**Hand-over after the customer visit: cordless robotic pool cleaner**

The customer sells pool equipment to owners of small private pools with flat floors. They want no hose and no cable in the water: the owner presses one button, drops the cleaner in and fetches it later. They plan on 30,000 a year.

What they need:
- **Job:** clean a flat floor of up to 80 m² on one charge, turning back at walls by itself. Hold 0.5 kg of wet leaves and sand, and catch sand down to 0.2 mm.
- **Running time:** 2 hours.
- **Water:** 0.3 to 3 m deep, chlorinated, IP68 at full depth. It must sink upright without help. Between runs it lies in the sun.
- **Size and mass:** at most 370 mm across, 200 mm high and 4 kg dry, so that it fits their carton and one person can carry it.
- **Lifting out:** owners use a hook on a 32 mm pool pole, then a hand, which needs 40 mm of finger room. Allow a pull of 100 N with the cleaner full. Water must run out as it rises, and the dirt must stay in.
- **Charging:** their charger is fixed: 12.6 V, 2 A, with a 5.5 x 2.1 mm barrel plug. The rating label is fixed too: 11.1 V, 25 W. A full charge may take 3 hours, on a poolside at up to 45 °C.
- **Safety:** with the cleaner closed, a small child's finger (probe 19 of IEC 61032, 5.6 mm) must not reach any power-driven part.
- **Control:** start and stop with one press, wet or dry. No app.
- **Emptying:** without tools, and with nothing to unplug.
- **Path:** pools differ in shape, so the owner should be able to set how far the path curves.

Processes and suppliers are open.

**Design reasoning**

## What the pool asks for

Three metres of water is 30 kPa on everything sealed. Lifted out, the cleaner weighs 3.2 kg (31 N) and holds about 45 N of dirt and undrained water. That makes 76 N, so the 100 N pull leaves some margin. In the water it must weigh enough to stay down, yet every extra newton is carried home.

## Decisions

**1. A water jet drives it; the wheels only roll.** Flooded, the cleaner weighs about 4.5 N. With a friction of 0.4 on wet tile, driven wheels could push with 0.4 x 4.5 = 1.8 N, less than the jet gives, and they need a gearbox and another sealed shaft. The cleaning pump already throws water out, so its jet does the pushing.

**2. Two pumps, one for each direction.** One pump with a diverter valve saves a motor, but the valve needs its own sealed drive, and a twig in it stops the cleaner reversing. Here one pump runs at a time. A top-hinged flap covers each outlet: the jet lifts one, and suction shuts the other, so no water enters there and bypasses the filter. The flaps are acetal, which sinks and so falls shut; polypropylene would float open.

**3. Impeller and motor.** The impeller is 44 mm across with a 32 mm pitch.
- Swept flow at 3,100 rpm: 1,425 mm² x 32 mm x 51.7 per second = 141 L/min. I count on 60 per cent, 85 L/min.
- Ten slots of 4.8 x 22 mm give about 990 mm² across the flow, and the jets narrow a little past the slots' edges. I estimate 1.6 m/s, which pushes with 1.42 kg/s x 1.6 m/s = 2.3 N.
- I expect 0.25 m/s (15 m/min) and 0.047 N m. The brushless motor is rated at 0.05 N m, so only 0.003 N m is left for the shaft seal. This is the tightest margin in the drive, and it stays open: the seal's friction must be measured before release, and if it takes more, a lighter seal or a stronger motor is needed.

**4. Battery.** The charger and label fix three lithium-ion cells in series: 11.1 V x 4.5 Ah = 50 Wh. A pump takes 1.9 A, or 21 W. With 46 Wh usable, that is 2.2 hours.

**5. One dry pod, hung from the upper shell.** In the base, the pod would need a cable to the button across the joint that the owner opens. Hung from the dome, the pod lifts off together with button, charge socket and pumps. The pod reaches down through the middle of the base, which keeps the battery low.
- Body and lid are 3 mm PC-ABS. At depth the floor sees about 0.75 x 0.03 x 56² / 3² = 8 MPa if its edge is held stiffly.
- Water presses the lid onto its ring with 0.03 x π x 65.25² = 400 N. The 2.5 mm ring is squeezed by 24 per cent.
- A 2 mm steel plate carries both motors, backs the lid and spreads heat, and no motor screw passes through the lid.

**6. Ballast low in the base.** The pod displaces about 0.95 litre. Four sintered steel discs, 36 x 11 mm, add about 0.3 kg. Without them under 2 N would hold the cleaner down. Vents in deck and panel, and two notches in the handle's opening, let trapped air out.

**7. Dirt goes in from below and stays.** Two inlets, 70 x 18 mm, stand 11 mm above the inner floor under rubber flaps. A 180 micron mesh lies above the dirt space, which holds over a litre. When the cleaner is lifted, the inlet flaps fall shut and two more flaps under the floor open behind screens of the same mesh.

**8. Steering by hand.** A guide fork at each end turns 20 degrees each way, on a scale marked every 2.5 degrees. With 110 mm from axle line to fork, the first mark gives 110 / tan 2.5° = 2.5 m radius and the last 0.3 m. The guide wheels stand 0.6 mm clear, so the jet rocks the cleaner onto the leading one only. A squeezed rubber washer holds the setting.

**9. Latches and handle.** Four acetal latches hook the base to the dome. Their catches slope 13 degrees, so that the load draws them shut, and a sprung barb keeps them there. A pull of 100 N at the handle tips the panel about its front edge and loads each of the two rearmost of six 3.5 mm screws with about 58 N.

**10. Button and charge port.** At 3 m the key's 11 mm web takes 0.03 x π x 5.5² = 2.9 N. The switch needs 5 N, so depth cannot press it. Each press turns a flip-flop that switches the motors' supply without the controller. A tethered silicone plug seals the port, and a diode keeps the socket dead in water.

**11. Sensing.** An accelerometer and gyro feel the bump at a wall, and the controller swaps the pumps. Two screws through the pod's floor sense water; in air the pumps stop. A film of water can bridge these, so a reed switch on the main board also cuts the motors' supply, without the controller, when the dome comes off. A ferrite magnet beside the base's collar, 15 mm from the reed, holds it closed with about 5 mT. The reed is to close at 2 mT and open at 1 mT, which is reached with the dome 25 mm up. Opening also clears the flip-flop, so the pumps wait for the next press. The dome fits either way round, so there are two magnets.

## Making 30,000 a year

- **Injection moulded in steel tools:** dome, base, panel and handle underside in ASA, for the sun; flaps, latches, forks and wheel pins in acetal; impellers in glass-filled PP. The dome has slides for outlets and flap hinges, the base for wheel arches and latch lugs.
- **Moulded onto its mesh:** the PP filter frame.
- **Pressed in silicone:** button and port plug.
- **Die cut:** EPDM flaps and washers, mesh, foam and the motor plate.
- **Pressed and sintered, then zinc plated:** ballast.
- **Bought:** motors, shaft seals (5 x 15 x 6), battery, magnets, M8 connector, charge socket, stainless screws and pins.

## Wires

Battery, motor and water-contact leads stay inside the pod. One four-core cable runs from the switch board to a sealed M8 socket in the lid. Loops of 100 mm or more let the lid lift and the pod lower with everything plugged in.

## Assembly and service

1. Base: ballast and welded caps, glued magnets, flaps and keepers, screens, brushes, wheels, forks, knobs.
2. Panel: lens, button, gasket, switch board and grommet, then resin; charge port; handle underside.
3. Pod: contacts, battery between foam pads, board, ring; then the lid with seals, motors and impellers. Leak test.
4. Dome: surrounds, flaps, panel, duct, pod, panel plug.
5. Lay in the filter, lower the dome, pin on and close the latches.

The owner opens four latches, lifts off the dome and takes out the filter.

## Check against the brief

One change named below is not yet in the model: it still has the pack that stops charging at 45 °C.

- **Across, height:** met, about 330 mm (limit 370) and 179 mm (limit 200).
- **Mass:** met on the estimate, 3.2 kg of the 4 allowed; to be weighed.
- **80 m²:** to be tested. Two 70 mm inlets at 15 m/min for 2 hours pass over 252 m², but the path is not planned and overlaps.
- **0.5 kg of dirt:** not shown. In about 1.5 litres it must pack to 0.33 kg per litre, and wet leaves can lie looser. A mix of leaves and sand must be tried; if it doesn't fit, the dirt space must grow.
- **Sand of 0.2 mm:** the mesh meets it at 0.18 mm. The tray seals plastic on plastic, so leakage round it is to be tested.
- **2 hours:** 2.2 hours calculated with a new pack; to be tested. Ageing soon uses up the margin: 2 hours take 42 of the 46 Wh, so a pack that has lost a tenth falls short. Either the new cells named under 45 °C must hold more, or the customer must say whether 2 hours with a new pack will do.
- **0.3 m depth:** met, at 179 mm high it stands under water. **3 m, IP68:** to be tested at 30 kPa.
- **Sinks upright:** about 4.5 N expected; to be tested.
- **Finger room:** met, about 44 mm for the 40 asked. **Pull of 100 N, fit of the pole's hook, draining and keeping the dirt in:** to be tested.
- **Charger and label:** met, with a 5.5 x 2.1 mm socket, three cells and 21 W running against the label's 25 W. **3 hours:** to be tested; 4.5 Ah / 2 A is 2.25 hours before the taper.
- **45 °C:** missed at the top end. The charge stops when the pack passes 45 °C, and the charge diode's 0.8 W warms the pod, so on such a day it must charge somewhere cooler. Before release the pack must change to cells that may be charged at 45 °C plus the warming by the charge and by the sun on the black dome, which has to be measured, and the charge's upper limit must rise to match. Such cells may hold less, yet these must keep at least the 4.5 Ah that the 2 hours rest on.
- **Child's finger:** met when closed, by 4.8 mm slots at the outlets and the filter above the inlets. With the dome off, the fins under the pumps stop only a 12 mm finger, and the water contacts must stop the motors. Where a film of water bridges these, the reed switch cuts the motors' supply. Whether the rear motor's own magnets, 12 mm from the reed, could hold it closed is to be tested.
- **One press, wet or dry:** met by the switching circuit; key force to be tested.
- **Emptying:** met, no tools or plugs.
- **Curve:** met, 0.3 to 2.5 m or straight, but the owner must open the cleaner to set it.
- **Turning at walls, sun and chlorine:** to be tested.

design.py (build123d, millimetres) builds the pieces and their assembly, and ends with product, the parts list, where each made piece names the folder of its shop programs. Its other words: bodies: what moves as one, the first standing still; joins: how the copies of a body hold; joints: a tree, each at 0 in the pose drawn; after: joints that move first; holds_by: the pair that keeps a setting, or hand, or load; stops: copies that meet at the end of a range; rolls: how it runs on the floor; cables: drawn only; order: each copy with the way it comes from, and how far; show: about six seconds of the product at work; comes_out: pulls right out; along: threaded on before the wire is fixed; in_place: wound, tied or threaded where it sits; limbs: a latch, tab or flap that bends as part of its piece; carries: the load of its use; yearly: how many are made in a year; spec: the ratings, loads, sizes and flows of such a product; drives: what moves each axis; tools: tool points with their payload. Part 1 of 3:

FILE: design.py
"""Cordless jet-driven pool floor cleaner. It travels along y; the front outlet faces -y."""

import functools
from math import cos, hypot, pi, radians, sin, tan

from build123d import *


WALL = 2.5
RIM = 165  # radius at the four latches
CORNER_R, ROOT_R = 1.5, 0.8  # inside corners of the mouldings: between walls, and at the roots of ribs and bosses

# Seam between dome and base: low at the ends, arched over the wheels
SEAM_END, SEAM_SIDE = 63, 90

# Dome. Each level of its crown is an ellipse: half size 100 below the top, and fullness
CROWN_Z, CROWN_X, CROWN_Y = 164, (192, 3.7), (167, 2.35)
SKIRT_X, SKIRT_Y, SKIRT_LEAN = 167, 164.4, (5, 8)
BAND = 3  # the middle band stands this far proud of the cheeks
RIDGE = (132, 66, 147, 2.2)  # swept lines: x at the middle, x at the end, y of the end, fullness
SHELF = (144, 108, 100, 2)
SCOOP = (126, 94, 97, 2)
SCOOP_KNEE, SCOOP_WAIST = (75, 58), 84
DECK_Z, DECK_Y = 158, 66
PLINTH = [(53.5, 0.3 - DECK_Y, 0), (69, -52, 0), (84.2, DECK_Y - 0.3, 0), (62, DECK_Y - 0.3, 0), (60, 60, 0), (53.5, DECK_Y - 0.3, 0)]  # the notch for the rear surround's ends
SPRUE_Y, SPRUE_D, SPRUE_H = -38, 5.4, 9  # the pip left by the sprue, under the panel
VENT_D = 2
DOME_VENTS = [(-104, -72), (104, -72), (0, -119), (0, 119)]
DECK_VENTS = [(-48, 0, 6), (-28, -45, 2), (-28, 45, 2)]  # x, y, diameter: they let the air out of the left half and the pump chambers

# Outlets. Half outlines run from the middle outward as (x, y, corner radius)
MOUTH = [(0, -137.5, 160), (48, -129.5, 5), (61, -112, 6), (57.5, -77, 12), (48, -56, 1)]
SURROUND = [(0, -146, 200), (52, -139.5, 5), (68.5, -117.5, 8), (65.5, -80, 12), (57, -56, 1)]
SURROUND_PEGS = [(x * side, y) for side in (-1, 1) for x, y in ((35, -136.6), (63.4, -98))]
SURROUND_PEG = (3, 3.5, 6.4)  # peg, hole and boss: the room takes up unlike shrinkage, and the glue fills it
FLOOR_HALF, FLOOR_BACK, FLOOR_FRONT = 47, 122, 95
SILL, SILL_H = [(0, -87, 210), (45, -77.5, 0), (45, -60, 0)], 1.7  # the bowed step under a flap
OUTLET_LEAN = 16
OUTLET_W, OUTLET_FROM, OUTLET_TO, OUTLET_SLOTS, OUTLET_BAR = 62, 10, 32, 10, 1.6  # the grille, measured down from the hinge
REAR_DROP = 10  # the rear outlet lies lower, under the handle
HINGE_UP, HINGE_OUT = 3, 3.7
KNUCKLE_X, KNUCKLE_W, KNUCKLE_R = 12, 6, 3.3
FLAP_W, FLAP_L, FLAP_T, FLAP_PIN = 68, 37, 2.3, 2
LUG_W, LUG_R, HEEL = 4.7, 2.8, 4.1

# Latches, measured from the rim and the seam
LATCH_W, LATCH_H, LATCH_T, LATCH_CHEEK = 35, 27, 2, 3
PIVOT_IN, PIVOT_DOWN, PIVOT_LUG_W, LATCH_PIN = 5.5, 6.5, 4.6, 2.5
NOTCH_IN, CATCH_IN, CATCH_UP, CATCH_T = 9, 9.6, 20, 2.6
CATCH_SLOPE, HOOK_IN = 13, 14.6
TONGUE_IN, TONGUE_UP, TONGUE_T, SLIT, BARB, BARB_W, BARB_SLOPE = 9.6, 20.8, 2.4, 2, 1.3, 5, 53
TONGUE_ROOT = -9
POCKET_W, POCKET_UP = 36.6, 15
LATCHES = [(0, SEAM_END, 18), (90, SEAM_SIDE, 15), (180, SEAM_END, 18), (270, SEAM_SIDE, 15)]  # angle, seam, pocket depth

# Top panel and handle
PANEL = [(54, -65.6, 1.5), (67.5, -52, 2), (87, 99, 40), (67.5, 152, 23)]
PANEL_Z, PANEL_EDGE_Z, PANEL_BEVEL, PANEL_NOSE = 174.5, 170, 9, 15
GRIP = [(60, 84, 3), (65, 101, 7), (53, 128.5, 11)]
GRIP_CHAMFER = 4.5
INSET = [(0, -37, 64), (47, -15, 22), (61, 88, 0)]
INSET_Z = 176.5
BUTTON_Y, BUTTON_D = 26, 20
PORT_Y, PORT_W, PORT_L = -8, 21, 26
LAMP_Y, LAMP_W, LAMP_L = 55.5, 2, 9
PANEL_VENTS = [(-44, -22), (44, -22)]
AIR_NOTCH_X, AIR_NOTCH_W, AIR_NOTCH_Z = 40, 14, INSET_Z - WALL - 1  # in the near wall of the handle's opening
PANEL_SCREWS = [(x * side, y) for side in (-1, 1) for x, y in ((54, -38), (64, 14), (66, 50))]
HANDLE_SCREWS = [(x * side, y) for side in (-1, 1) for x, y in ((22, 74), (73, 88), (40, 140.5))]
SWITCH_W, SWITCH_FROM, SWITCH_TO, SWITCH_Z, POTTING = 48, 9.5, 64, 166, 7.5  # the switch board
BAY_GAP, BAY_WALL, GASKET_W, GASKET_T, GASKET_SQUEEZE = 0.4, 1.2, 3, 1.5, 0.5
KEY_SEAT, KEY_SQUEEZE, KEY_SCREW_X, KEY_WEB_D = 3, 0.7, 17.5, 11
SOCKET_PADS = [(-9, 14), (9, 14)]
SWITCH_SCREWS = [(x * side, y) for side in (-1, 1) for x, y in ((KEY_SCREW_X, BUTTON_Y), (10, 54))]
CABLE_D, CABLE_END, GROMMET_W, GROMMET_Z = 4.5, (13, 42, 162), 7.5, SWITCH_Z - 0.8
JACK_Z, WELL, WELL_Z = 170, (26, 42, 8), 146
TAIL_D, TAIL_L, GATE_RIB_D, GATE_RIB_AT = 14.4, 14, 3.4, (0, PORT_Y - 7.5)  # the port surround's tail, and the rib on it that the melt comes in by
PLUG_TOP, TETHER_Y, TETHER_D, TETHER_LIFT = 8.5, 8.6, 1.8, 14  # the port's plug, measured from its socket; the tether

# Pumps
PUMP_Y, IMPELLER_D, IMPELLER_Z, IMPELLER_PITCH, BLADES, BLADE_ARC = 30, 44, 102, 32, 3, 90
CHAMBER_X, CHAMBER_Y, CHAMBER_R, DUCT_Z = 33, 81, 4, 103
DUCT_SCREWS = [(x, y) for x in (-50, 50) for y in (-24, 24)]
MOTOR_D, MOTOR_L, MOTOR_Z, SHAFT_D, SHAFT_FLAT, MOTOR_PILOT, MOTOR_HOLES = 42, 30, 79.5, 5, 2, 12, 30
SEAL_D, SEAL_H = 15, 6
PLATE_T = 2
PLATE_SCREWS, PILOT_RING_D, CRUSH_R = [(x, y) for x in (-22, 22) for y in (-44, 44)], 16, 0.5

# Pod
POD_WALL, POD_R, POD_UPPER_R, POD_FLANGE_R, POD_SCREW_R = 3, 60, 64, 77, 72
LID_Z, FLANGE_T, RING_R, RING_CORD = 85, 4, 65.25, 2.5
LID_SCREWS = [(POD_SCREW_R * cos(radians(a + 22.5)), POD_SCREW_R * sin(radians(a + 22.5))) for a in range(0, 360, 45)]
POD_HANGERS = [(POD_SCREW_R * cos(radians(a)), POD_SCREW_R * sin(radians(a))) for a in range(45, 360, 90)]
SOCKET_AT, SOCKET_THREAD, SOCKET_FACE, SOCKET_TAIL, PLUG_THREAD, PLUG_REACH, PLUG_L = (48, 0), 10, 8, 10, 8, 6, 32  # M8 connector to IEC 61076-2-104
BATTERY, FOAM, FOAM_SQUEEZE = (80, 68, 27), (56, 40, 3), 0.75
BOARD_Z, BOARD_R, BOARD_X, BOARD_T = 44.5, 55, 46, 1.6
BOARD_SCREWS = [(x, y) for x in (-25, 25) for y in (-42, 42)]
CONTACTS, CONTACT_Z, TAG_L = [(-50, -10), (-50, 10)], 15, 7

# Base and running gear
FLOOR_Z, FLOOR_R, BOWL_R, LEDGE_Z, TUB_R, FLAT_R, LIP, FLANGE = 10, 137, 149, 55, 161.2, 156, 4, 3
BASE_WALL, LEDGE_R, COLLAR_R = 3, 156.5, POD_R + 0.8
BASE_SPRUE, BASE_SPRUE_D = (25, -70), 6
WHEEL_D, WHEEL_W, WHEEL_X, ARCH_X, STUB_D, STUB_L, AXLE_D = 70, 22, 131, 118, 16, 16, 20
STUB_WALL, STUB_ROOT, STUB_RIBS = 2.3, 1.2, (-6, 6)
GUIDE_Y, GUIDE_D, GUIDE_W, GUIDE_ROOF, GUIDE_R, GUIDE_PIN, GUIDE_TURN = 110, 30, 12, 37, 21, 3, 20
GUIDE_Z = GUIDE_D / 2 + 0.6  # the jet rocks the cleaner onto the leading guide wheel alone, so that each way has its own curve
PEG_D, PEG_FLAT, PEG_BOSS_Z, KNOB_Z, PEG_TOP = 9, 3.3, 43.5, 46.2, 49
FIN_T, FIN_L, FIN_FOOT, FIN_TOP, TICK = 3, 28, 41, 54, 2.5  # TICK: degrees from mark to mark
INLET_AT, INLET_L, INLET_W, INLET_Z = (-60, -79), 70, 18, 24
BRUSH_Y, BRUSH_T, BRUSH_TOP, BRUSH_PRESS = -66, 3, INLET_Z - 2.2, 0.4
TOOTH_W, TOOTH_T, TOOTH_L, TOOTH_PITCH = 2.5, 1, 14, 6
FLAP_AT, POST_XS = (INLET_AT[0], INLET_AT[1] + 3), (-26, 0, 26)
FLAP_POSTS = [(FLAP_AT[0] + x, BRUSH_Y) for x in POST_XS]
DRAIN_R, DRAIN_ANGLE, DRAIN_Z = 110, 37, FLOOR_Z + 2  # the middle of a drain's flap, and its seat
DRAIN_SLOTS, DRAIN_SLOT, DRAIN_BAR, DRAIN_Y = 4, (15.5, 17), 2, -4
BALLAST_AT, BALLAST_D, BALLAST_H = [(x, y) for x in (-83, 83) for y in (-27, 27)], 36, 11  # flooded, the cleaner then weighs about 4.5 N
CUP_RIM, WELD_SINK = 2.4, 0.4  # a cup's rim over its ballast, and how far the cap sinks as it is welded
MAGNET, MAGNET_R, MAGNET_Z = (20, 6, 12), 67, BOARD_Z - 3  # level with the reed switch on the main board, which lies 15 mm further in
TRAY_R, TRAY_H, MESH_T, NOTCH_X, NOTCH_W = 152, 10, 0.3, 110.5, 94
HOLD_DOWN_ANGLES, HOLD_DOWN_X, HOLD_DOWN_IN, HOLD_DOWN_W = (68, 112), 125, 2.1, 12  # round the filter's rim, along its notches, in from its edge, and across

# Thread-forming screws: pilot, clearance and boss
SMALL, LARGE = (2.3, 3.3, 6.2), (2.8, 3.9, 7.4)

CUT, KEEP = Mode.SUBTRACT, Mode.INTERSECT
FOOT = (Align.CENTER, Align.CENTER, Align.MIN)


# ---------------------------------------------------------------- sketches and drafted features

def whole(half):
    """A symmetric outline from its +x half."""
    return [*half, *((-x, y, r) for x, y, r in reversed(half) if x)]


def oblong(w, l, r, at=(0, 0)):
    return [(at[0] + i * w / 2, at[1] + j * l / 2, r) for i, j in ((1, -1), (1, 1), (-1, 1), (-1, -1))]


def outline(corners, z=0, inset=0):
    """The wire through corners (x, y, radius), anticlockwise, moved inward by inset (one value, or one for the side after each corner)."""
    count = len(corners)
    insets = inset if isinstance(inset, list) else [inset] * count
    spots = [Vector(x, y, z) for x, y, _ in corners]
    ways = [(spots[(k + 1) % count] - spots[k]).normalized() for k in range(count)]
    arcs = []
    for k in range(count):
        a, b, da, db = ways[k - 1], ways[k], insets[k - 1], insets[k]
        turn = a.cross(b).Z
        tip = spots[k] + (b * da - a * db) / turn
        if not corners[k][2]:
            arcs.append([tip])
            continue
        r = max(corners[k][2] - min(da, db, key=abs) * (1 if turn > 0 else -1), 0.3)
        run = r * abs(turn) / (1 + a.dot(b))
        arcs.append([tip - a * run, tip + (b - a).normalized() * (hypot(r, run) - r), tip + b * run])
    edges = []
    for arc, following in zip(arcs, arcs[1:] + arcs[:1]):
        edges += [Edge.make_three_point_arc(*arc)] if len(arc) > 1 else []
        edges.append(Edge.make_line(arc[-1], following[0]))
    return Wire(edges)


def pad(corners, z0, z1, draft=1, inset=0):
    """The outline at z0, extruded to z1; it narrows on the way by its draft."""
    return Solid.make_loft([outline(corners, z0, inset), outline(corners, z1, inset + abs(z1 - z0) * tan(radians(draft)))], ruled=True)


def peg(d, z0, z1, draft=0.5, at=(0, 0)):
    """A round boss or hole, d across at z0; it narrows toward z1 by its draft."""
    plane, high = Plane((*at, z0), x_dir=(1, 0, 0), z_dir=(0, 0, z1 - z0)), abs(z1 - z0)
    return Solid.make_cone(d / 2, d / 2 - high * tan(radians(draft)), high, plane) if draft else Solid.make_cylinder(d / 2, high, plane)


def pilot(screw, z0, z1, at=(0, 0)):
    """The cored hole that a screw forms its thread in; its mouth is at z0."""
    return peg(screw[0] + 0.1, z0, z1, 0.5, at)


def turned(*profile):
    """The outline (radius, z) revolved about z."""
    return Solid.revolve(Face(Wire.make_polygon([(r, 0, z) for r, z in profile])), 360, Axis.Z)


def across(profile, x0, x1):
    """The outline (y, z) extruded from x0 to x1."""
    return Solid.extrude(Face(Wire.make_polygon([(x0, y, z) for y, z in profile])), (x1 - x0, 0, 0))


def rod(d, x0, x1, y=0, z=0):
    return Solid.make_cylinder(d / 2, abs(x1 - x0), Plane((min(x0, x1), y, z), z_dir=(1, 0, 0)))


def both_ends(shape):
    return [shape, shape.rotate(Axis.Z, 180)]


def both_sides(shape):
    return [shape, shape.mirror(Plane.YZ)]


def notches(solid, where, room=False, least=50):
    """The solid's inside corners, sharper than `least` degrees, whose middles lie `where`. A room's outside edges are the inside corners of the piece round it."""
    normals = {}
    for face in solid.faces():
        for edge in face.edges():
            if edge.length > 0.01 and where(edge @ 0.5):
                normals.setdefault(edge, []).append(face.normal_at(edge @ 0.5))
    return [edge for edge, (a, *b) in normals.items() if b and a.get_angle(b[0]) > least and (a.cross(b[0]).dot(edge % 0.5) > 0) == room]


def level(*heights):
    return lambda spot: any(abs(spot.Z - z) < 0.01 for z in heights)


def near(places, reach):
    return lambda spot: any(hypot(spot.X - x, spot.Y - y) < reach for x, y, *_ in places)


def seam_z(y):
    return (SEAM_SIDE + SEAM_END) / 2 + (SEAM_SIDE - SEAM_END) / 2 * cos(pi * min(abs(y) / 160, 1) ** 1.4)


def under_seam(lift=0, reach=220):
    """All that lies under the seam, raised by lift."""
    line = [(-reach, y, seam_z(y) + lift) for y in range(-reach, reach + 1, 10)]
    foot = [line[-1], (-reach, reach, -60), (-reach, -reach, -60), line[0]]
    return Solid.extrude(Face(Wire([Edge.make_spline(line), *(Edge.make_line(a, b) for a, b in zip(foot, foot[1:]))])), (2 * reach, 0, 0))


def under_dome(reach=220):
    """All that lies under the dome. Beside the wheels its hold-downs reach lower than the seam."""
    return under_seam(reach=reach) - peg(2 * hypot(HOLD_DOWN_X + HOLD_DOWN_W / 2, NOTCH_W / 2 + HOLD_DOWN_W), LEDGE_Z, SEAM_SIDE + 1, 0)


def latch_frame(angle, seam):
    """On the rim at the seam: x along the rim, y inward."""
    return Rot(0, 0, angle) * Pos(0, -RIM, seam)


def outlet_frame(rear):
    """On the outlet's wall, level with the hinge: z up the wall, -y out of it."""
    return Rot(0, 0, 180 * rear) * Pos(0, -DECK_Y, DECK_Z) * Rot(-OUTLET_LEAN, 0, 0) * Pos(0, 0, HINGE_UP - REAR_DROP * rear)


# ---------------------------------------------------------------- dome

def crown_level(drop, lift):
    """Half sizes of the crown at a drop below its top, on the skin that lies lift further out."""
    return [(size + 0.65 * lift) * (drop / 100) ** (1 / full) for size, full in (CROWN_X, CROWN_Y)]


def crown_z(x, y, lift):
    near, far = 0, 300
    for _ in range(40):
        drop = (near + far) / 2
        a, b = crown_level(drop, lift)
        near, far = (drop, far) if hypot(x / a, y / b) > 1 else (near, drop)
    return CROWN_Z + lift - drop


def crown(lift):
    drops = [124 * (k / 14) ** 2.6 for k in range(14, 1, -1)]
    return Solid.make_loft([Wire(Edge.make_ellipse(*crown_level(drop, lift), Plane.XY.offset(CROWN_Z + lift - drop))) for drop in drops])


def skirt(inset):
    return Solid.make_loft([Wire(Edge.make_ellipse(*(size - inset - (z - SEAM_END) * tan(radians(lean)) for size, lean in zip((SKIRT_X, SKIRT_Y), SKIRT_LEAN)), Plane.XY.offset(z))) for z in (50, 180)], ruled=True)


def swept(line, y):
    middle, end, reach, full = line
    return middle - (middle - end) * (abs(y) / reach) ** full


def band(inset):
    """What lies between the two main ridges."""
    sections = []
    for y in range(-168, 169, 14):
        x = swept(RIDGE, y)
        z = crown_z(x, y, BAND)
        half = [(x + 7 - 1.2 * inset, z - 20), (x - 3.5 - 1.2 * inset, z + 10), (x - 8, 185)]
        sections.append(Wire.make_polygon([(u, y, v) for u, v in half] + [(-u, y, v) for u, v in reversed(half)]))
    return Solid.make_loft(sections)


def shelf(inset):
    """The lens-shaped shelf outside the ridge, which fades into the cheek at both ends."""
    sections = []
    for y in range(-96, 97, 12):
        inner, outer, rise = swept(RIDGE, y) - 3, swept(SHELF, y) - 0.6 * inset, 3 - 4.2 * (y / 100) ** 2
        spots = [(inner - inset, -2), (outer, rise), (outer + 3, -3), (inner - inset, -14)]
        sections.append(Wire.make_polygon([(x, y, crown_z(x, y, lift - inset)) for x, lift in spots]))
    return Solid.make_loft(sections)


def scoop(inset):
    """The sunk field between ridge and panel, with chamfered flanks and a point at each end."""
    (knee_x, knee_y), (_, tip_x, tip_y, _) = SCOOP_KNEE, SCOOP
    sections = []
    for y in range(-105, 106, 7):
        outer = swept(SCOOP, y) + 0.5
        inner = min(knee_x + (tip_x - knee_x) * (abs(y) - knee_y) / (tip_y - knee_y), outer - 1) if abs(y) > knee_y else SCOOP_WAIST - (SCOOP_WAIST - knee_x) * (y / knee_y) ** 2
        floor = 0.6 * max(abs(y) - 98, 0) - inset
        shift = max(abs(y) - tip_y, 0)
        spot = lambda x, lift: Vector(x + shift, y, crown_z(x + shift, y, floor + lift))
        rim = [spot(outer, 0), spot(outer + 5, 5), spot((inner + outer) / 2, 16), spot(inner - 8, 5.5), spot(inner, 0)]
        bed = Edge.make_spline([spot(inner + (outer - inner) * k / 4, 0) for k in range(5)], parameters=list(range(5)))
        flank = Edge.make_line(*rim[:2])
        if inset > 0:  # seen from inside, it curves over into the ridge
            rim[1] = spot(outer + 7, 3.5)
            flank = Edge.make_spline([rim[0], spot(outer + 2.6, 2.1), rim[1]], parameters=[0, 1, 2])
        sections.append(Wire([bed, flank, *(Edge.make_line(a, b) for a, b in zip(rim[1:], rim[2:]))]))
    return Solid.make_loft(sections)


def recess(rear, inset):
    """The scoop in front of an outlet: crowned floor, splayed sides, leaning back wall with a bowed sill."""
    back = FLOOR_BACK - REAR_DROP * rear
    sections = []
    for y, wall_x, wall_z in ((-50, 55, 168), (-112, 62, 117), (-150, 62, 106)):
        z = back + (FLOOR_FRONT - back) * (y + 55) / -95 - inset
        foot, top = Vector(FLOOR_HALF + 0.7 * inset, y, z), Vector(wall_x + inset, y, wall_z - 0.5 * inset)
        half = [foot, foot + (top - foot) * 1.4, Vector(80, y, 200)]
        ring = [*half, *(Vector(-p.X, y, p.Z) for p in reversed(half))]
        sections.append(Wire([Edge.make_three_point_arc(ring[-1], (0, y, z + 2.5), foot), *(Edge.make_line(a, b) for a, b in zip(ring, ring[1:]))]))
    with BuildPart() as hollow:
        add(Solid.make_loft(sections, ruled=True))
        add(pad(whole(MOUTH), 165, 85, 0.8, -inset - 0.8), mode=KEEP)
        add(outlet_frame(False) * Solid.make_box(200, 60, 140, Plane((-100, inset, -100))), mode=CUT)
        if not inset:
            tread = [section.edges().filter_by(GeomType.CIRCLE)[0].translate((0, 0, SILL_H)) for section in sections[:2]]
            step = Solid.make_loft([Wire([arc, *Wire.make_polygon([arc @ 0, arc @ 0 - (0, 0, 8), arc @ 1 - (0, 0, 8), arc @ 1], close=False).edges()]) for arc in tread], ruled=True)
            add(step & pad(whole(SILL), 125, 95, -3), mode=CUT)
    return hollow.part.rotate(Axis.Z, 180 * rear)


def latch_pocket(depth, inset):
    """The finger pocket over a latch, and the notch that its blade lies in."""
    with BuildPart() as pocket:
        add(pad(oblong(POCKET_W, 2 * depth, 0), POCKET_UP - inset, 70, -1, -inset))
        add(pad(oblong(POCKET_W - 0.6, 2 * NOTCH_IN, 0), -12, POCKET_UP + 1, -0.6, -inset))
    return pocket.part


def lip_room():
    """Behind each latch the dome stands on the base's lip. The room's sides lean 4 degrees, because the mould's halves shut on each other there."""
    return pad(oblong(POCKET_W + 12, 8, 0, (0, RIM - FLAT_R + 3.6)), LIP + 0.3, -10, -4)


def plinth(inset, top):
    """What the top panel stands on."""
    return pad(whole(PLINTH), top, 130, -1.5, inset)


@functools.cache
def dome_body(inset):
    """The dome's skin as a solid; with the wall as inset, the room inside it."""
    with BuildPart() as body:
        add(crown(BAND - inset))
        add(band(inset), mode=KEEP)
        add(crown(-inset))
        add(both_sides(shelf(inset)))
        add(both_sides(scoop(inset - 0.3)), mode=CUT)
        add(skirt(inset), mode=KEEP)
        add(plinth(inset, DECK_Z - inset))
        add(pad(whole(PANEL), DECK_Z - inset, 185, -2, -0.3 - inset), mode=CUT)
        add([recess(rear, inset) for rear in (False, True)], mode=CUT)
        add([latch_frame(angle, seam) * latch_pocket(depth, inset) for angle, seam, depth in LATCHES], mode=CUT)
    return body.part


def knuckle():
    with BuildPart() as lug:
        with BuildSketch(Plane.YZ):
            with Locations((-HINGE_OUT, 0)):
                Circle(KNUCKLE_R)
            Polygon((-HINGE_OUT - 2.4, -2.2), (-1.5, -6.6), (1, -6.6), (1, -3.4), (-0.2, -3), (-0.6, -1), (-HINGE_OUT, 0), align=None)
        extrude(amount=KNUCKLE_W / 2, both=True)
    return lug.part


def catch_top(y):
    """It falls inward a little more steeply than the latch swings, so that the base's weight draws the latch shut."""
    return CATCH_UP - (y - CATCH_IN - CATCH_T / 2) * tan(radians(CATCH_SLOPE))


def catch():
    """The bar across a latch's pocket. The hooks bear on its ends; between them it has a lead-in for the barb."""
    front, back, half = CATCH_IN, CATCH_IN + CATCH_T, LATCH_W / 2 - LATCH_CHEEK - 0.3
    with BuildPart() as bar:
        add(across([(front - 0.05, POCKET_UP - 1), (back + 0.05, POCKET_UP - 1), (back, catch_top(back)), (front, catch_top(front))], -POCKET_W / 2 - 0.3, POCKET_W / 2 + 0.3))
        add(across([(front - 0.5, CATCH_UP - 1.7), (front + 2.5, CATCH_UP + 0.6), (front - 0.5, CATCH_UP + 0.6)], -half, half), mode=CUT)
    return bar.part


@functools.cache
def dome_outside():
    """The skin with what the cavity forms on it: catches, knuckles, the well and the cores of the towers."""
    well = pad(oblong(*WELL), WELL_Z, DECK_Z + 1, -1)
    with BuildPart() as dome:
        add(dome_body(0))
        add([latch_frame(angle, seam) * catch() for angle, seam, _ in LATCHES])
        add([outlet_frame(rear) * Pos(x, 0, 0) * knuckle() for rear in (False, True) for x in (-KNUCKLE_X, KNUCKLE_X)])
        add(peg(SPRUE_D, DECK_Z - 1, DECK_Z + SPRUE_H, 1.5, (0, SPRUE_Y)))
        add(well.fillet(CORNER_R, notches(well, level(WELL_Z), room=True)), mode=CUT)
        add([peg(4.5, DUCT_Z + 16, DECK_Z + 1, -1, at) for at in DUCT_SCREWS], mode=CUT)
    return dome.part


def peg_holes():
    return [(x * end, y * end, crown_z(x, y, BAND)) for end in (-1, 1) for x, y in SURROUND_PEGS]


def round_a_pocket(spot):
    """Where the back of a latch's pocket meets the dome's wall, above the room for the base's lip."""
    aside, out = sorted((abs(spot.X), abs(spot.Y)))
    return aside < POCKET_W / 2 + 1.5 * WALL and RIM - LATCHES[0][2] - 1 < out < FLAT_R - 1 and spot.Z > SEAM_END + LIP + FLANGE


def hold_downs():
    """Cross-shaped posts that keep the filter's rim on its ledge against the suction: two at each end, and two beside each wheel."""
    cross = Solid.fuse(*(pad(oblong(*size, 0), LEDGE_Z + TRAY_H, DECK_Z, -0.5) for size in ((HOLD_DOWN_W, 1.1), (1.1, HOLD_DOWN_W))))
    cross = cross.fillet(ROOT_R, notches(cross, lambda spot: True))
    places = [Rot(0, 0, angle) * Pos(TRAY_R - HOLD_DOWN_IN, 0) for angle in HOLD_DOWN_ANGLES] + [Pos(HOLD_DOWN_X, side * (NOTCH_W / 2 + HOLD_DOWN_IN)) for side in (-1, 1)]
    return [post for place in places for post in both_ends(place * cross)]


@functools.cache
def dome_room():
    """The room inside, less what hangs into it: the walls of the two pump chambers, towers and pins."""
    with BuildPart() as chambers:
        add(pad(oblong(2 * CHAMBER_X + 3, 2 * CHAMBER_Y + 3, CHAMBER_R + 1.5), DUCT_Z, 170, -0.5))
        add(both_ends(pad(whole([(CHAMBER_X, 0.75, 1.5), (CHAMBER_X, CHAMBER_Y, CHAMBER_R)]), DUCT_Z - 1, 171, 0.5)), mode=CUT)
    with BuildPart() as room:
        add(dome_body(WALL))
        fillet(notches(room.part, lambda spot: abs(spot.Y) < 1 and RIDGE[0] < abs(spot.X) < SHELF[0], room=True), WALL / 2)  # behind the shelves
        fillet(notches(room.part, round_a_pocket, room=True), WALL / 2)
        add(chambers.part, mode=CUT)
        add(pad(oblong(*WELL), WELL_Z - WALL, 170, -1, -WALL), mode=CUT)
        add([peg(8.4, DUCT_Z, 170, -1, at) for at in DUCT_SCREWS], mode=CUT)
        in_chambers = lambda spot: abs(spot.X) < CHAMBER_X + 3 and abs(spot.Y) < CHAMBER_Y + 3 and spot.Z < DECK_Z - 2 * WALL
        fillet(notches(room.part, lambda spot: in_chambers(spot) or (level(DECK_Z - WALL)(spot) and abs(spot.X) < 56), room=True), ROOT_R)  # chambers, well, towers and the deck's ends
        add([pilot(LARGE, DUCT_Z - 1, DUCT_Z + 13.5, at) for at in DUCT_SCREWS])
        add(hold_downs(), mode=CUT)
        add([peg(SURROUND_PEG[2], z - 8, z + 10, -1, (x, y)) for x, y, z in peg_holes()], mode=CUT)
        add([latch_frame(angle, seam) * lip_room() for angle, seam, _ in LATCHES])
    return room.part


def dome_holes():
    """Vents, screw and peg holes and the slot that the panel's plug is passed through, all along the pull."""
    return [
        *(peg(VENT_D, crown_z(x, y, -8) if x else 95, crown_z(x, y, 3), 0, (x, y)) for x, y in DOME_VENTS),
        *(peg(LARGE[1], DECK_Z - 4, DECK_Z + 1, 0, at) for at in PANEL_SCREWS),
        *(peg(SURROUND_PEG[1], z + 4, z - 9, 0.5, (x, y)) for x, y, z in peg_holes()),
        *(peg(d, DECK_Z + 1, DECK_Z - 4, 1, (x, y)) for x, y, d in DECK_VENTS),
        pad(oblong(11, 14, 5, (SOCKET_AT[0], SOCKET_AT[1] + 3)), DECK_Z + 1, DECK_Z - 4),
    ]


def outlet_slots(rear):
    """Under a flap, drawn out level through the leaning wall. At under 5 mm they stop a small child's finger (probe 19 of IEC 61032, 5.6 mm)."""
    pitch, way = (OUTLET_W + OUTLET_BAR) / OUTLET_SLOTS, Vector(0, -1 if rear else 1, 0)
    slots = [oblong(pitch - OUTLET_BAR, OUTLET_TO - OUTLET_FROM, 1.5, (pitch * (k - (OUTLET_SLOTS - 1) / 2), -(OUTLET_TO + OUTLET_FROM) / 2)) for k in range(OUTLET_SLOTS)]
    return [Solid.extrude((outlet_frame(rear) * Rot(90, 0, 0) * Face(outline(slot))).translate(way * -2), way * 6) for slot in slots]


def hinge_bore(rear, x0=-20, x1=20):
    return outlet_frame(rear) * rod(FLAP_PIN + 0.3, x0, x1, -HINGE_OUT)


def make_dome():
    with BuildPart() as dome:
        add(dome_outside())
        add(dome_room(), mode=CUT)
        add(under_dome(), mode=CUT)
        add(dome_holes(), mode=CUT)
        add([cut for rear in (False, True) for cut in (*outlet_slots(rear), hinge_bore(rear))], mode=CUT)
    return dome.part


def make_outlet_surround():
    """Its woven pattern is a texture of the tool."""
    with BuildPart() as surround:
        add(pad(whole(SURROUND), 75, 165, 0.6, -0.3))
        add(pad(whole([*MOUTH[:-1], (44, -47, 1)]), 166, 74, 0.6, -0.5), mode=CUT)
        add(plinth(-0.2, 166), mode=CUT)
        add(crown(BAND + WALL), mode=KEEP)
        add(crown(BAND + 0.1), mode=CUT)
        add([peg(SURROUND_PEG[0], crown_z(x, y, BAND + 1.3), crown_z(x, y, BAND) - 7.5, 0.5, (x, y)) & crown(BAND + 1.3) for x, y in SURROUND_PEGS])
    return surround.part


def make_outlet_flap():
    """In the outlet's frame, with the hinge as its origin. The heels of its lugs meet the wall behind them, and from there it falls shut."""
    lug_from = KNUCKLE_X + KNUCKLE_W / 2 + 0.3
    with BuildPart() as flap:
        with BuildSketch(Plane.XZ.offset(-HINGE_OUT)):
            add(Face(outline(whole([(FLAP_W / 2, -FLAP_L, 5), (FLAP_W / 2, -4, 5), (lug_from + LUG_W + 2, -2, 10)]))))
        extrude(amount=FLAP_T)
        fillet(flap.faces().sort_by(Axis.Y)[0].edges(), 0.8)
        with Locations((-KNUCKLE_X, 0, 0), (KNUCKLE_X, 0, 0)):
            Box(KNUCKLE_W + 0.6, 12, 14, mode=CUT)
        with BuildSketch(Plane.YZ.offset(lug_from)):
            Circle(LUG_R)
            Polygon((-LUG_R, -2.6), (2.2, -7), (LUG_R, -7), (LUG_R, 0), (1.2, LUG_R - 0.3), (0.8 - LUG_R, HEEL), (-LUG_R, HEEL), align=None)
        lug = extrude(amount=LUG_W)
        mirror(lug, Plane.YZ)
        add(rod(FLAP_PIN - 0.02, -25, 25), mode=CUT)
    return flap.part


def latch_face(up):
    """How far the latch's outer face lies inside the rim; it bends in at half height."""
    return 0.8 + 0.17 * up + 0.08 * max(up - LATCH_H / 2, 0)


def make_latch():
    """In the latch's frame. Its cheeks hook over the dome's catch and carry the base. A spring tongue runs from one cheek across to the other
    and rests its barb behind the catch; it lifts 1 mm, and 5 to 8 N at the top pull the latch open."""
    face = [(latch_face(up), up) for up in (-2.5, LATCH_H / 2, LATCH_H)]
    back, between = latch_face(LATCH_H) + LATCH_T, LATCH_W - 2 * LATCH_CHEEK
    hook = [(y, catch_top(y) + 0.2) for y in (back + 0.2, CATCH_IN + CATCH_T + 0.4)]
    edge, run, free_end = (CATCH_IN + CATCH_T - 0.03, catch_top(CATCH_IN + CATCH_T)), 1 / tan(radians(BARB_SLOPE)), between / 2 - 1.2
    tip = (edge[0] + BARB * run, edge[1] - BARB)
    with BuildPart() as latch:
        with BuildSketch(Plane.YZ):
            with BuildLine():
                foot = (PIVOT_IN - 2.3, -PIVOT_DOWN - 1.6)
                Polyline((PIVOT_IN + 2.8, -PIVOT_DOWN), *hook, (HOOK_IN, TONGUE_UP), (HOOK_IN, TONGUE_UP + TONGUE_T), (back + 1.8, LATCH_H), *reversed(face), foot)
                ThreePointArc(foot, (PIVOT_IN, -PIVOT_DOWN - 2.8), (PIVOT_IN + 2.8, -PIVOT_DOWN))
            make_face()
        extrude(amount=LATCH_W, both=True)
        add(pad(oblong(LATCH_W, 40, 0), LATCH_H + 1, -12, 0.55), mode=KEEP)
        hollow = [(0, -12), (0, -2.5), *((y + LATCH_T, z) for y, z in face[:2]), (TONGUE_IN - SLIT, CATCH_UP), (TONGUE_IN - SLIT, TONGUE_UP), (20, TONGUE_UP), (20, -12)]
        add(across(hollow, -LATCH_W, LATCH_W) & pad(oblong(between, 60, 0), TONGUE_UP, -13, -0.55), mode=CUT)
        add(pad(oblong(between, 12, 0, (0, back + 6.1)), TONGUE_UP + TONGUE_T, LATCH_H + 1, -0.55), mode=CUT)
        slit = [(TONGUE_ROOT, TONGUE_IN - SLIT, SLIT / 2 - 0.05), (between / 2, TONGUE_IN - SLIT, 0), (between / 2, 20, 0), (free_end, 20, 0), (free_end, TONGUE_IN, 0), (TONGUE_ROOT, TONGUE_IN, SLIT / 2 - 0.05)]
        add(pad(slit, TONGUE_UP, TONGUE_UP + TONGUE_T, 0), mode=CUT)  # it frees the tongue, and ends round at the root
        add(across([(edge[0] - (TONGUE_UP - edge[1]) * run, TONGUE_UP), tip, (tip[0] + 0.4, tip[1]), (HOOK_IN, TONGUE_UP - 1), (HOOK_IN, TONGUE_UP)], free_end - BARB_W, free_end))
        add(rod(LATCH_PIN + 0.3, -LATCH_W, LATCH_W, PIVOT_IN, -PIVOT_DOWN), mode=CUT)
    return latch.part


# ---------------------------------------------------------------- top panel and handle

def panel_body(inset, foot):
    """The panel's skin: leaning front, sloping nose, upright sides, a broad bevel that narrows round the handle."""
    lean, corners = tan(radians(OUTLET_LEAN)), whole([(x, y, max(r, 8) if inset else r) for x, y, r in PANEL])
    rings = []
    for z, nose, side, rear in ((foot, 0, 0, 0), (PANEL_EDGE_Z - 0.7 * inset, 0, 0, 0), (PANEL_Z - inset, PANEL_NOSE, PANEL_BEVEL, 1.5)):
        draft, front = (z - DECK_Z) * tan(radians(2)), (z - DECK_Z) * lean + nose
        half = [draft + 0.7 * front + 0.15 * side, draft + side, draft + rear]
        rings.append(outline(corners, z, [inset + v for v in (*half, draft + rear, *reversed(half), front)]))
    body = Solid.make_loft(rings, ruled=True)
    return body.fillet(WALL / 2, [edge for ring in body.edges().group_by(Axis.Z)[2::2] for edge in ring]) if inset else body


def grip_opening(inset):
    """The handle's opening, chamfered on the three sides that the fingers hold."""
    rings = [outline(whole(GRIP), z, [-inset - v for v in (flare, flare, flare, flare, flare, 0.1 * flare)]) for z, flare in ((PANEL_Z - GRIP_CHAMFER - 1.5, -1.5), (PANEL_Z + 3, GRIP_CHAMFER + 3))]
    return Solid.make_loft(rings, ruled=True)


def port_outline(inset=0):
    return oblong(PORT_W - 2 * inset, PORT_L - 2 * inset, PORT_W / 2 - 0.5 - inset, (0, PORT_Y))


def inset_pad(inset):
    """The raised field with the controls; its front falls to the panel in a crescent."""
    rings = [outline(whole(INSET), z - inset, [inset - v for v in (front, side, 0, side, front)]) for z, front, side in ((INSET_Z - 4, 11, 2), (INSET_Z, 0, 0))]
    return Solid.make_loft(rings)


@functools.cache
def panel_skin(inset):
    opening = [grip_opening(1.3 * inset), pad(whole(GRIP), PANEL_Z, PANEL_Z - GRIP_CHAMFER - (2.5 if inset else 30), 1, -inset)]
    with BuildPart() as skin:
        add(panel_body(inset, DECK_Z - inset))
        add(opening, mode=CUT)
        if inset == WALL:  # behind the opening's chamfer
            fillet(notches(skin.part, level(PANEL_Z - WALL), room=True, least=40), WALL / 2)
        add(inset_pad(inset).cut(*opening))
    return skin.part


def air_notches():
    """They let the air out of the hollow panel and handle; under water the small vents hold it back. Their sides lean 5 degrees, because the mould's halves shut on each other there."""
    notch = pad(oblong(AIR_NOTCH_W + 1, 7.5, 0, (AIR_NOTCH_X, GRIP[0][1] - 2)), PANEL_EDGE_Z - 4, AIR_NOTCH_Z, 5)
    return both_sides(notch.fillet(CORNER_R, notch.edges().group_by(Axis.Z)[-1].sort_by(Axis.X)[::3]))


def make_top_panel():
    """Its lettering is pad-printed and the field's weave is a texture of the tool."""
    ceiling, collar, ledge = INSET_Z - WALL, SWITCH_Z + BOARD_T + KEY_SEAT, SWITCH_Z + BOARD_T + GASKET_T - GASKET_SQUEEZE
    with BuildPart() as inside:
        add(pad(switch_outline(), SWITCH_Z - POTTING - 0.3, INSET_Z, -0.5, -BAY_GAP - BAY_WALL))
        add(pad(switch_outline(), SWITCH_Z - POTTING - 0.5, ledge, 0.5, -BAY_GAP), mode=CUT)
        add(pad(switch_outline(), ledge, INSET_Z + 1, 0.5, GASKET_W / 2), mode=CUT)  # it leaves a ledge all round for the gasket
        add(pad(oblong(6, GROMMET_W, 0, (SWITCH_W / 2, CABLE_END[1])), GROMMET_Z, DECK_Z, -1), mode=CUT)  # the grommet's notch
        add(peg(BUTTON_D + 3.6, collar, INSET_Z, -1, (0, BUTTON_Y)))
        for screws, foot, size in ((PANEL_SCREWS, DECK_Z, LARGE), (HANDLE_SCREWS, DECK_Z + 5, SMALL), (SWITCH_SCREWS, SWITCH_Z + BOARD_T, SMALL)):
            add([peg(size[2], foot, INSET_Z, -0.5, at) for at in screws])
            add([pilot(size, foot - 1, INSET_Z + 1, at) for at in screws], mode=CUT)
    with BuildPart() as room:
        add(panel_skin(WALL))
        add(inside.part, mode=CUT)
        fillet(notches(room.part, lambda spot: level(ceiling)(spot) or (spot.Z > ledge and near(PANEL_SCREWS + HANDLE_SCREWS, LARGE[2] / 2 + 1)(spot)), room=True), ROOT_R)
        add(pad(port_outline(-1.5), ceiling - 1.5, INSET_Z, -1), mode=CUT)
    with BuildPart() as panel:
        add(panel_skin(0))
        add(room.part, mode=CUT)
        add(peg(BUTTON_D + 0.4, collar, INSET_Z + 1, -1, (0, BUTTON_Y)), mode=CUT)
        add(pad(port_outline(), INSET_Z - 1.5, INSET_Z + 1, -1, -0.05), mode=CUT)
        add(pad(port_outline(1), INSET_Z - 1, ceiling - 3, 0, -0.1), mode=CUT)
        add(pad(oblong(LAMP_W, LAMP_L, 0.5, (0, LAMP_Y)), INSET_Z + 1, ceiling - 1, 0), mode=CUT)
        add([peg(VENT_D, PANEL_Z - 5, INSET_Z + 1, 0, at) for at in PANEL_VENTS], mode=CUT)
        add(air_notches(), mode=CUT)
        add([pilot(SMALL, SWITCH_Z + BOARD_T - 1, ceiling + 0.6, at) for at in SWITCH_SCREWS], mode=CUT)  # room for the screws' tips
    return panel.part


def make_handle_underside():
    """It closes the handle from below and lines its opening."""
    top, seat = PANEL_Z - GRIP_CHAMFER - WALL, DECK_Z + 5
    with BuildPart() as cover:
        add(pad(whole(PANEL), DECK_Z, DECK_Z + 2.2, 1, WALL + 0.3))
        add(pad(oblong(200, 2 * DECK_Y + 0.6, 0), DECK_Z - 1, DECK_Z + 3, 0), mode=CUT)
        add(pad(whole(GRIP), top, DECK_Z + 1, -0.7, -1.9))
        add(pad(whole(GRIP), top + 1, DECK_Z - 1, -1, 0.05), mode=CUT)
        add(pad(whole(GRIP), DECK_Z - 1, DECK_Z + 1.6, 45, -2.3), mode=CUT)  # a broken edge for the fingers
        add([peg(10, seat, DECK_Z + 1, -1, at) for at in HANDLE_SCREWS])
        fillet(notches(cover.part, level(DECK_Z + 2.2)), WALL / 2)
        add([peg(6.2, seat - 2.2, DECK_Z - 1, -1, at) for at in HANDLE_SCREWS], mode=CUT)
        add([peg(SMALL[1], DECK_Z, seat + 1, 0, at) for at in HANDLE_SCREWS], mode=CUT)
    return cover.part


def make_button():
    """A silicone key. The panel's collar squeezes its flange by a fifth; the middle of its top flexes, and the plunger stands 0.3 over the switch.
    Under 3 m of water that web takes 2.9 N in all, and the switch needs 5."""
    r, board, top, flange = BUTTON_D / 2, SWITCH_Z + BOARD_T, INSET_Z + 0.8, KEY_SEAT + KEY_SQUEEZE
    with BuildPart() as button:
        with BuildSketch(Plane.XZ):
            Polygon((0, board + 5.4), (2.2, board + 5.4), (2.4, top - 1.2), (KEY_WEB_D / 2, top - 1.2), (KEY_WEB_D / 2 + 0.1, board + 3), (r - 2.4, board + 1.5), (r - 2.4, board), (r + 3.1, board), (r + 3, board + flange), (r, board + flange), (r - 0.1, top), (0, top), align=None)
        revolve(axis=Axis.Z)
        fillet(button.edges().group_by(Axis.Z)[-1].filter_by(GeomType.CIRCLE), 0.7)
        add(both_sides(pad(oblong(KEY_SCREW_X - r - 1, 10, 0.8, ((KEY_SCREW_X + r + 1) / 2, 0)), board, board + 2.5)))  # forks that locate it on the screw bosses
        add(both_sides(peg(SMALL[2] + 0.3, board, top, 0, (KEY_SCREW_X, 0))), mode=CUT)
    return button.part


def make_lamp_lens():
    ceiling = INSET_Z - WALL
    with BuildPart() as lens:
        with BuildSketch(Plane.XY.offset(ceiling)):
            RectangleRounded(LAMP_W - 0.1, LAMP_L - 0.1, 0.5)
        extrude(amount=WALL - 0.1)
        with BuildSketch(Plane.XY.offset(ceiling)):
            RectangleRounded(LAMP_W + 4, LAMP_L + 3, 1)
        extrude(amount=-1.2)
        add(peg(2.6, ceiling - 1, SWITCH_Z + BOARD_T + 2, 2))
    return lens.part


def make_port_surround():
    """The clear cup round the charge socket; the socket's tags are potted in its tail."""
    with BuildPart() as cup:
        add(pad(port_outline(), INSET_Z - 1.5, INSET_Z + 0.2, 1))
        add(pad(port_outline(1), INSET_Z - 1.4, JACK_Z - 2, 1))
        add(pad(port_outline(2.6), JACK_Z, INSET_Z + 1, -1), mode=CUT)
        add(peg(TAIL_D, JACK_Z - 1, JACK_Z - TAIL_L, 1, (0, PORT_Y)))
        add(peg(GATE_RIB_D, JACK_Z - TAIL_L, JACK_Z - 1, -0.6, GATE_RIB_AT))
        add(peg(10.6, JACK_Z - 2, JACK_Z - 15, -1, (0, PORT_Y)), mode=CUT)
        add(peg(8.1, JACK_Z - 3, JACK_Z + 1, 0, (0, PORT_Y)), mode=CUT)
        add(peg(TETHER_D + 0.4, JACK_Z - 2, JACK_Z + 1, 0, (0, PORT_Y + TETHER_Y)), mode=CUT)
    return cup.part


def make_charge_socket():
    """For a 5.5 x 2.1 barrel plug."""
    with BuildPart() as socket:
        add(turned((0, -11), (4, -11), (4, 0), (5, 0), (5, 1.5), (2.85, 1.5), (2.85, -7.5), (1, -7.5), (1, -0.5), (0, -0.5)))
    return socket.part


def make_port_plug():
    """Its stem seals in the socket's bore. A nail lifts the lip at its front, and the barbed tail keeps it on the cleaner."""
    lip, r, barb = PLUG_TOP - 1.2, TETHER_D / 2, -2 - TETHER_LIFT
    with BuildPart() as plug:
        add(pad(oblong(PORT_W - 6, PORT_L - 4.5, 7, (0, -0.8)), lip, PLUG_TOP, 0))
        fillet(plug.faces().sort_by(Axis.Z)[-1].edges(), 0.6)
        add(pad(oblong(PORT_W - 6.4, PORT_L - 8.4, 6.8, (0, 1)), lip, 1.5, 1))
        add(turned((1.3, 0.2), (1.3, -3.5), (2.5, -3.5), (3.05, -2.5), (3.05, 2), (0, 2), (0, 0.2)))
        with Locations((0, TETHER_Y)):
            add(turned((0, barb - 3), (r - 0.3, barb - 3), (r + 0.5, barb - 0.4), (r + 0.5, barb), (r, barb), (r, 2), (0, 2)))
    return plug.part


def make_socket_potting():
    with BuildPart() as resin:
        add(peg(10.6, -2, -13.8, -1))
        add(peg(8, 0, -11, 0), mode=CUT)
    return resin.part


def switch_outline():
    return oblong(SWITCH_W, SWITCH_TO - SWITCH_FROM, 2, (0, (SWITCH_FROM + SWITCH_TO) / 2))


def make_switch_board():
    with BuildPart() as board:
        add(pad(switch_outline(), 0, BOARD_T, 0))
        with Locations(*SWITCH_SCREWS):
            Cylinder(1.6, BOARD_T, align=FOOT, mode=CUT)
    return board.part


GASKET_WINDOW = oblong(SWITCH_W - 2 * GASKET_W, SWITCH_TO - SWITCH_FROM - 2 * GASKET_W, 1, (0, (SWITCH_FROM + SWITCH_TO) / 2))


def make_switch_gasket():
    """Closed-cell foam between the board's rim and the panel's ledge: the resin cannot run round the board."""
    with BuildPart() as gasket:
        add(pad(switch_outline(), 0, GASKET_T, 0))
        add(pad(GASKET_WINDOW, 0, GASKET_T, 0), mode=CUT)
    return gasket.part


def grommet_block():
    """x runs outward from the inner face of the bay's wall."""
    top, foot = GROMMET_Z - CABLE_END[2], SWITCH_Z - POTTING - 0.3 - CABLE_END[2]
    with BuildPart() as block:
        add(across([(-GROMMET_W / 2 - 0.25, foot), (GROMMET_W / 2 + 0.25, foot), (GROMMET_W / 2 + 0.1, top + 0.1), (-GROMMET_W / 2 - 0.1, top + 0.1)], 0, BAY_WALL + 1))
        add(across([(-GROMMET_W / 2 - 1.5, foot), (GROMMET_W / 2 + 1.5, foot), (GROMMET_W / 2 + 1.5, top + 0.1), (-GROMMET_W / 2 - 1.5, top + 0.1)], -1.2, 0))
    return block.part


GROMMET_AT = Pos(SWITCH_W / 2 + BAY_GAP, *CABLE_END[1:])


def make_cable_grommet():
    """Tight on the cable and in its notch, it dams the resin, which bonds to it."""
    with BuildPart() as grommet:
        add(grommet_block())
        add(rod(CABLE_D - 0.1, -2, 4), mode=CUT)
    return grommet.part


def make_switch_potting():
    """Poured with the panel upside down, into the cup that board, gasket and grommet close. It covers 10 mm of the cable's jacket;
    the socket's leads leave through its open face."""
    with BuildPart() as resin:
        add(pad(switch_outline(), -POTTING, 0, 0.5, -BAY_GAP))
        add([peg(5.5, 0, -2.4, 0, at) for at in SWITCH_SCREWS], mode=CUT)
        add([peg(1.3, 0, -POTTING, 0, at) for at in SOCKET_PADS], mode=CUT)
        add(rod(CABLE_D + 0.2, CABLE_END[0], SWITCH_W, CABLE_END[1], CABLE_END[2] - SWITCH_Z), mode=CUT)
        add(Pos(0, 0, -SWITCH_Z) * GROMMET_AT * grommet_block(), mode=CUT)
    return resin.part


# ---------------------------------------------------------------- pumps and pod

PUMPS = [(0, -PUMP_Y), (0, PUMP_Y)]
LID_TOP = LID_Z + POD_WALL
SEAL_Z = LID_Z + 2


def make_pump_duct():
    """The floor of both pump chambers, with a shroud round each impeller and guard fins under it."""
    under, bore = DUCT_Z - WALL, IMPELLER_D / 2 + 0.8
    edge, wing, end = CHAMBER_X + 3, POD_HANGERS[0][0] + 6, CHAMBER_Y + 2.5
    half = [(edge, -end, 8), (edge, -wing, 3), (wing, -wing, 6), (wing, -17, 4), (edge, -17, 3)]
    with BuildPart() as duct:
        add(pad(whole([*half, *((x, -y, r) for x, y, r in reversed(half))]), under, DUCT_Z, 1))
        with Locations(*PUMPS):
            add(turned((bore - 1, under + 1), (bore + 2.4, under + 1), (bore + 2.1, IMPELLER_Z + 14), (bore - 1, IMPELLER_Z + 14)))
            with PolarLocations(bore + 4.6, 12, 15):
                add(pad(oblong(5, 1.7, 0.4), under + 0.5, LID_TOP + 0.5, 0.7))
        with Locations(*PUMPS):
            add(turned((0, under - 1), (bore + 1.6, under - 1), (bore + 1.6, under), (bore + 0.2, under + 1.6), (bore, IMPELLER_Z + 15), (0, IMPELLER_Z + 15)), mode=CUT)
        add([peg(LARGE[2] + 0.4, under + 0.5, LID_TOP, 1, at) for at in POD_HANGERS])
        add([pilot(LARGE, LID_TOP - 1, under, at) for at in POD_HANGERS], mode=CUT)
        for at in DUCT_SCREWS:  # sockets that centre it on the dome's towers
            add(peg(11.6, DUCT_Z - 1, DUCT_Z + 2, 1, at))
            add(peg(8.7, DUCT_Z, DUCT_Z + 3, -6, at), mode=CUT)
            add(peg(LARGE[1], under - 1, DUCT_Z + 1, 0, at), mode=CUT)
        fillet(notches(duct.part, lambda spot: level(DUCT_Z)(spot) and abs(spot.X) < CHAMBER_X), WALL / 2)  # the shrouds
        fillet(notches(duct.part, level(under)), ROOT_R)  # fins and posts
    return duct.part


def helicoid(arc, pitch, r0, r1, below, above, floor=None):
    """A stretch of a screw surface round the impeller's hub, from below to above its middle."""
    sections = []
    for k in range(7):
        angle = arc * (k / 6 - 0.5)
        z = 5 + pitch * angle / 360
        low = z + below if floor is None else floor
        sections.append(Wire.make_polygon([(r0, 0, low), (r1, 0, low), (r1, 0, z + above), (r0, 0, z + above)]).rotate(Axis.Z, angle))
    return Solid.make_loft(sections)


def under_blades(r0, r1, floor):
    """What lies under the impeller's parting, which climbs along each blade and slopes down to the next."""
    gap = 360 / BLADES - BLADE_ARC
    climb, fall = helicoid(BLADE_ARC, IMPELLER_PITCH, r0, r1, 0, 0, floor), helicoid(gap, -IMPELLER_PITCH * BLADE_ARC / gap, r0, r1, 0, 0, floor)
    return [(fall if k % 2 else climb).rotate(Axis.Z, 180 * k / BLADES) for k in range(2 * BLADES)]

def make_impeller():
    """Held at 3,100 rpm it takes 0.047 N m and moves 85 L/min against 3.6 kPa; the jet pushes with 2.3 N, for 15 m/min.
    The blades do not overlap, so two halves mould it."""
    with BuildPart() as impeller:
        add(peg(11.2, 0, 10, 0.6))
        with PolarLocations(0, BLADES):
            add(helicoid(BLADE_ARC, IMPELLER_PITCH, 4.5, IMPELLER_D / 2, -0.8, 0.8))
        add(Solid.fuse(*under_blades(4.5, 7, -1)) & peg(12, 0, 10, -0.6))  # under the parting the hub is drafted the other way
        with BuildSketch():
            Circle(SHAFT_D / 2 + 0.1)
            with Locations((SHAFT_FLAT + 2.1, 0)):
                Rectangle(4, 6, mode=CUT)
        extrude(amount=10, taper=0.55, mode=CUT)
    return impeller.part


def make_motor_stator():
    with BuildPart() as can:
        Cylinder(MOTOR_D / 2, MOTOR_L, align=(Align.CENTER, Align.CENTER, Align.MAX))
        fillet(can.faces().sort_by(Axis.Z)[0].edges(), 2)
        Cylinder(MOTOR_PILOT / 2, 2.5, align=FOOT)
        add(peg(SHAFT_D + 0.06, 3, 3 - MOTOR_L, 0), mode=CUT)
        add([peg(3, 0, -5, 0, (0, y)) for y in (-MOTOR_HOLES / 2, MOTOR_HOLES / 2)], mode=CUT)
    return can.part


def make_motor_rotor():
    """The stainless shaft, with a flat for the impeller and an M3 end."""
    seat = IMPELLER_Z - MOTOR_Z
    with BuildPart() as shaft:
        add(peg(SHAFT_D, 3.1 - MOTOR_L, seat + 9.9, 0))
        with Locations((SHAFT_FLAT + 2, 0, seat)):
            Box(4, 6, 10, align=FOOT, mode=CUT)
        add(peg(3, seat + 9.9, seat + 16, 0))
    return shaft.part


def make_shaft_seal():
    r, lip = SEAL_D / 2, SHAFT_D / 2
    with BuildPart() as seal:
        add(turned((r + 0.1, 0.4), (r + 0.1, SEAL_H), (r - 1.2, SEAL_H), (r - 1.2, 1.5), (lip + 1.8, 1.5), (lip + 1.8, 5), (lip + 0.6, 5), (lip - 0.1, 4), (lip + 0.7, 2), (lip - 0.05, 0.6), (lip + 0.4, 0), (r - 0.3, 0)))
    return seal.part


def motor_plate_holes():
    """(x, y, diameter)"""
    return [*((x, y, PILOT_RING_D + 0.5) for x, y in PUMPS), *((x, y + way * MOTOR_HOLES / 2, 3.4) for x, y in PUMPS for way in (-1, 1)), *((x, y, 3.4) for x, y in PLATE_SCREWS)]


PLATE = oblong(66, 104, 20)


def make_motor_plate():
    """It carries both motors, so that no screw passes through the lid, backs the lid against the water, and spreads their heat.
    The motors are tightened on it in a jig; the lid's rings pass through it and centre them."""
    with BuildPart() as plate:
        add(pad(PLATE, 0, PLATE_T, 0))
        add([peg(d, 0, PLATE_T, 0, (x, y)) for x, y, d in motor_plate_holes()], mode=CUT)
    return plate.part


def make_pod_body():
    """Its shoulder holds the filter down on the base's collar."""
    shoulder, under, floor = LEDGE_Z + TRAY_H, LID_Z - FLANGE_T, FLOOR_Z + POD_WALL
    low, groove = POD_R - 1, 0.76 * RING_CORD
    with BuildPart() as pod:
        with BuildSketch(Plane.XZ) as wall:
            Polygon((0, FLOOR_Z), (low, FLOOR_Z), (POD_R, shoulder), (POD_UPPER_R - 0.3, shoulder), (POD_UPPER_R, under), (POD_FLANGE_R - 0.1, under), (POD_FLANGE_R, LID_Z),
                    (RING_R + 1.75, LID_Z), (RING_R + 1.7, LID_Z - groove), (RING_R - 1.7, LID_Z - groove), (RING_R - 1.75, LID_Z),
                    (POD_UPPER_R - POD_WALL + 0.5, LID_Z), (POD_UPPER_R - POD_WALL, LID_Z - 0.5), (POD_UPPER_R - POD_WALL - 0.3, shoulder + POD_WALL), (POD_R - POD_WALL, shoulder + POD_WALL), (low - POD_WALL, floor), (0, floor), align=None)
            fillet([v for v in wall.vertices() if v.X > 1 and v.Y == FLOOR_Z], 5)
            fillet([v for v in wall.vertices() if v.X > 1 and v.Y == floor], 2)
            fillet([v for v in wall.vertices() if (v.X, v.Y) in ((POD_R, shoulder), (POD_UPPER_R, under), (POD_UPPER_R - POD_WALL - 0.3, shoulder + POD_WALL))], CORNER_R)
            fillet([v for v in wall.vertices() if v.Y == LID_Z - groove], 0.4)
        revolve(axis=Axis.Z)
        add([peg(LARGE[2], under + 1, under - 9, 1, at) for at in LID_SCREWS])
        add([pilot(LARGE, LID_Z, under - 7, at) for at in LID_SCREWS], mode=CUT)
        add([peg(LARGE[1], LID_Z, under, 0, at) for at in POD_HANGERS], mode=CUT)
        for way in (-1, 1):  # the battery's cradle
            add(pad(oblong(2, 36, 0.5, (way * (BATTERY[0] / 2 + 1.2), 0)), floor - 1, floor + 18, 0.7))
            add(pad(oblong(30, 2, 0.5, (0, way * (BATTERY[1] / 2 + 1.2))), floor - 1, floor + 18, 0.7))
        add([peg(7, BOARD_Z, floor - 1, -1.2, at) for at in BOARD_SCREWS])
        add([pilot(SMALL, BOARD_Z, BOARD_Z - 10, at) for at in BOARD_SCREWS], mode=CUT)
        add([peg(3.4, BOARD_Z - 12.5, FLOOR_Z - 1, -1, at) for at in BOARD_SCREWS], mode=CUT)
        add([peg(7.5, floor - 1, CONTACT_Z, 1, at) for at in CONTACTS])
        add([peg(3.2, FLOOR_Z, CONTACT_Z, 0, at) for at in CONTACTS], mode=CUT)
        fillet(notches(pod.part, level(floor, under)), ROOT_R)
    return pod.part
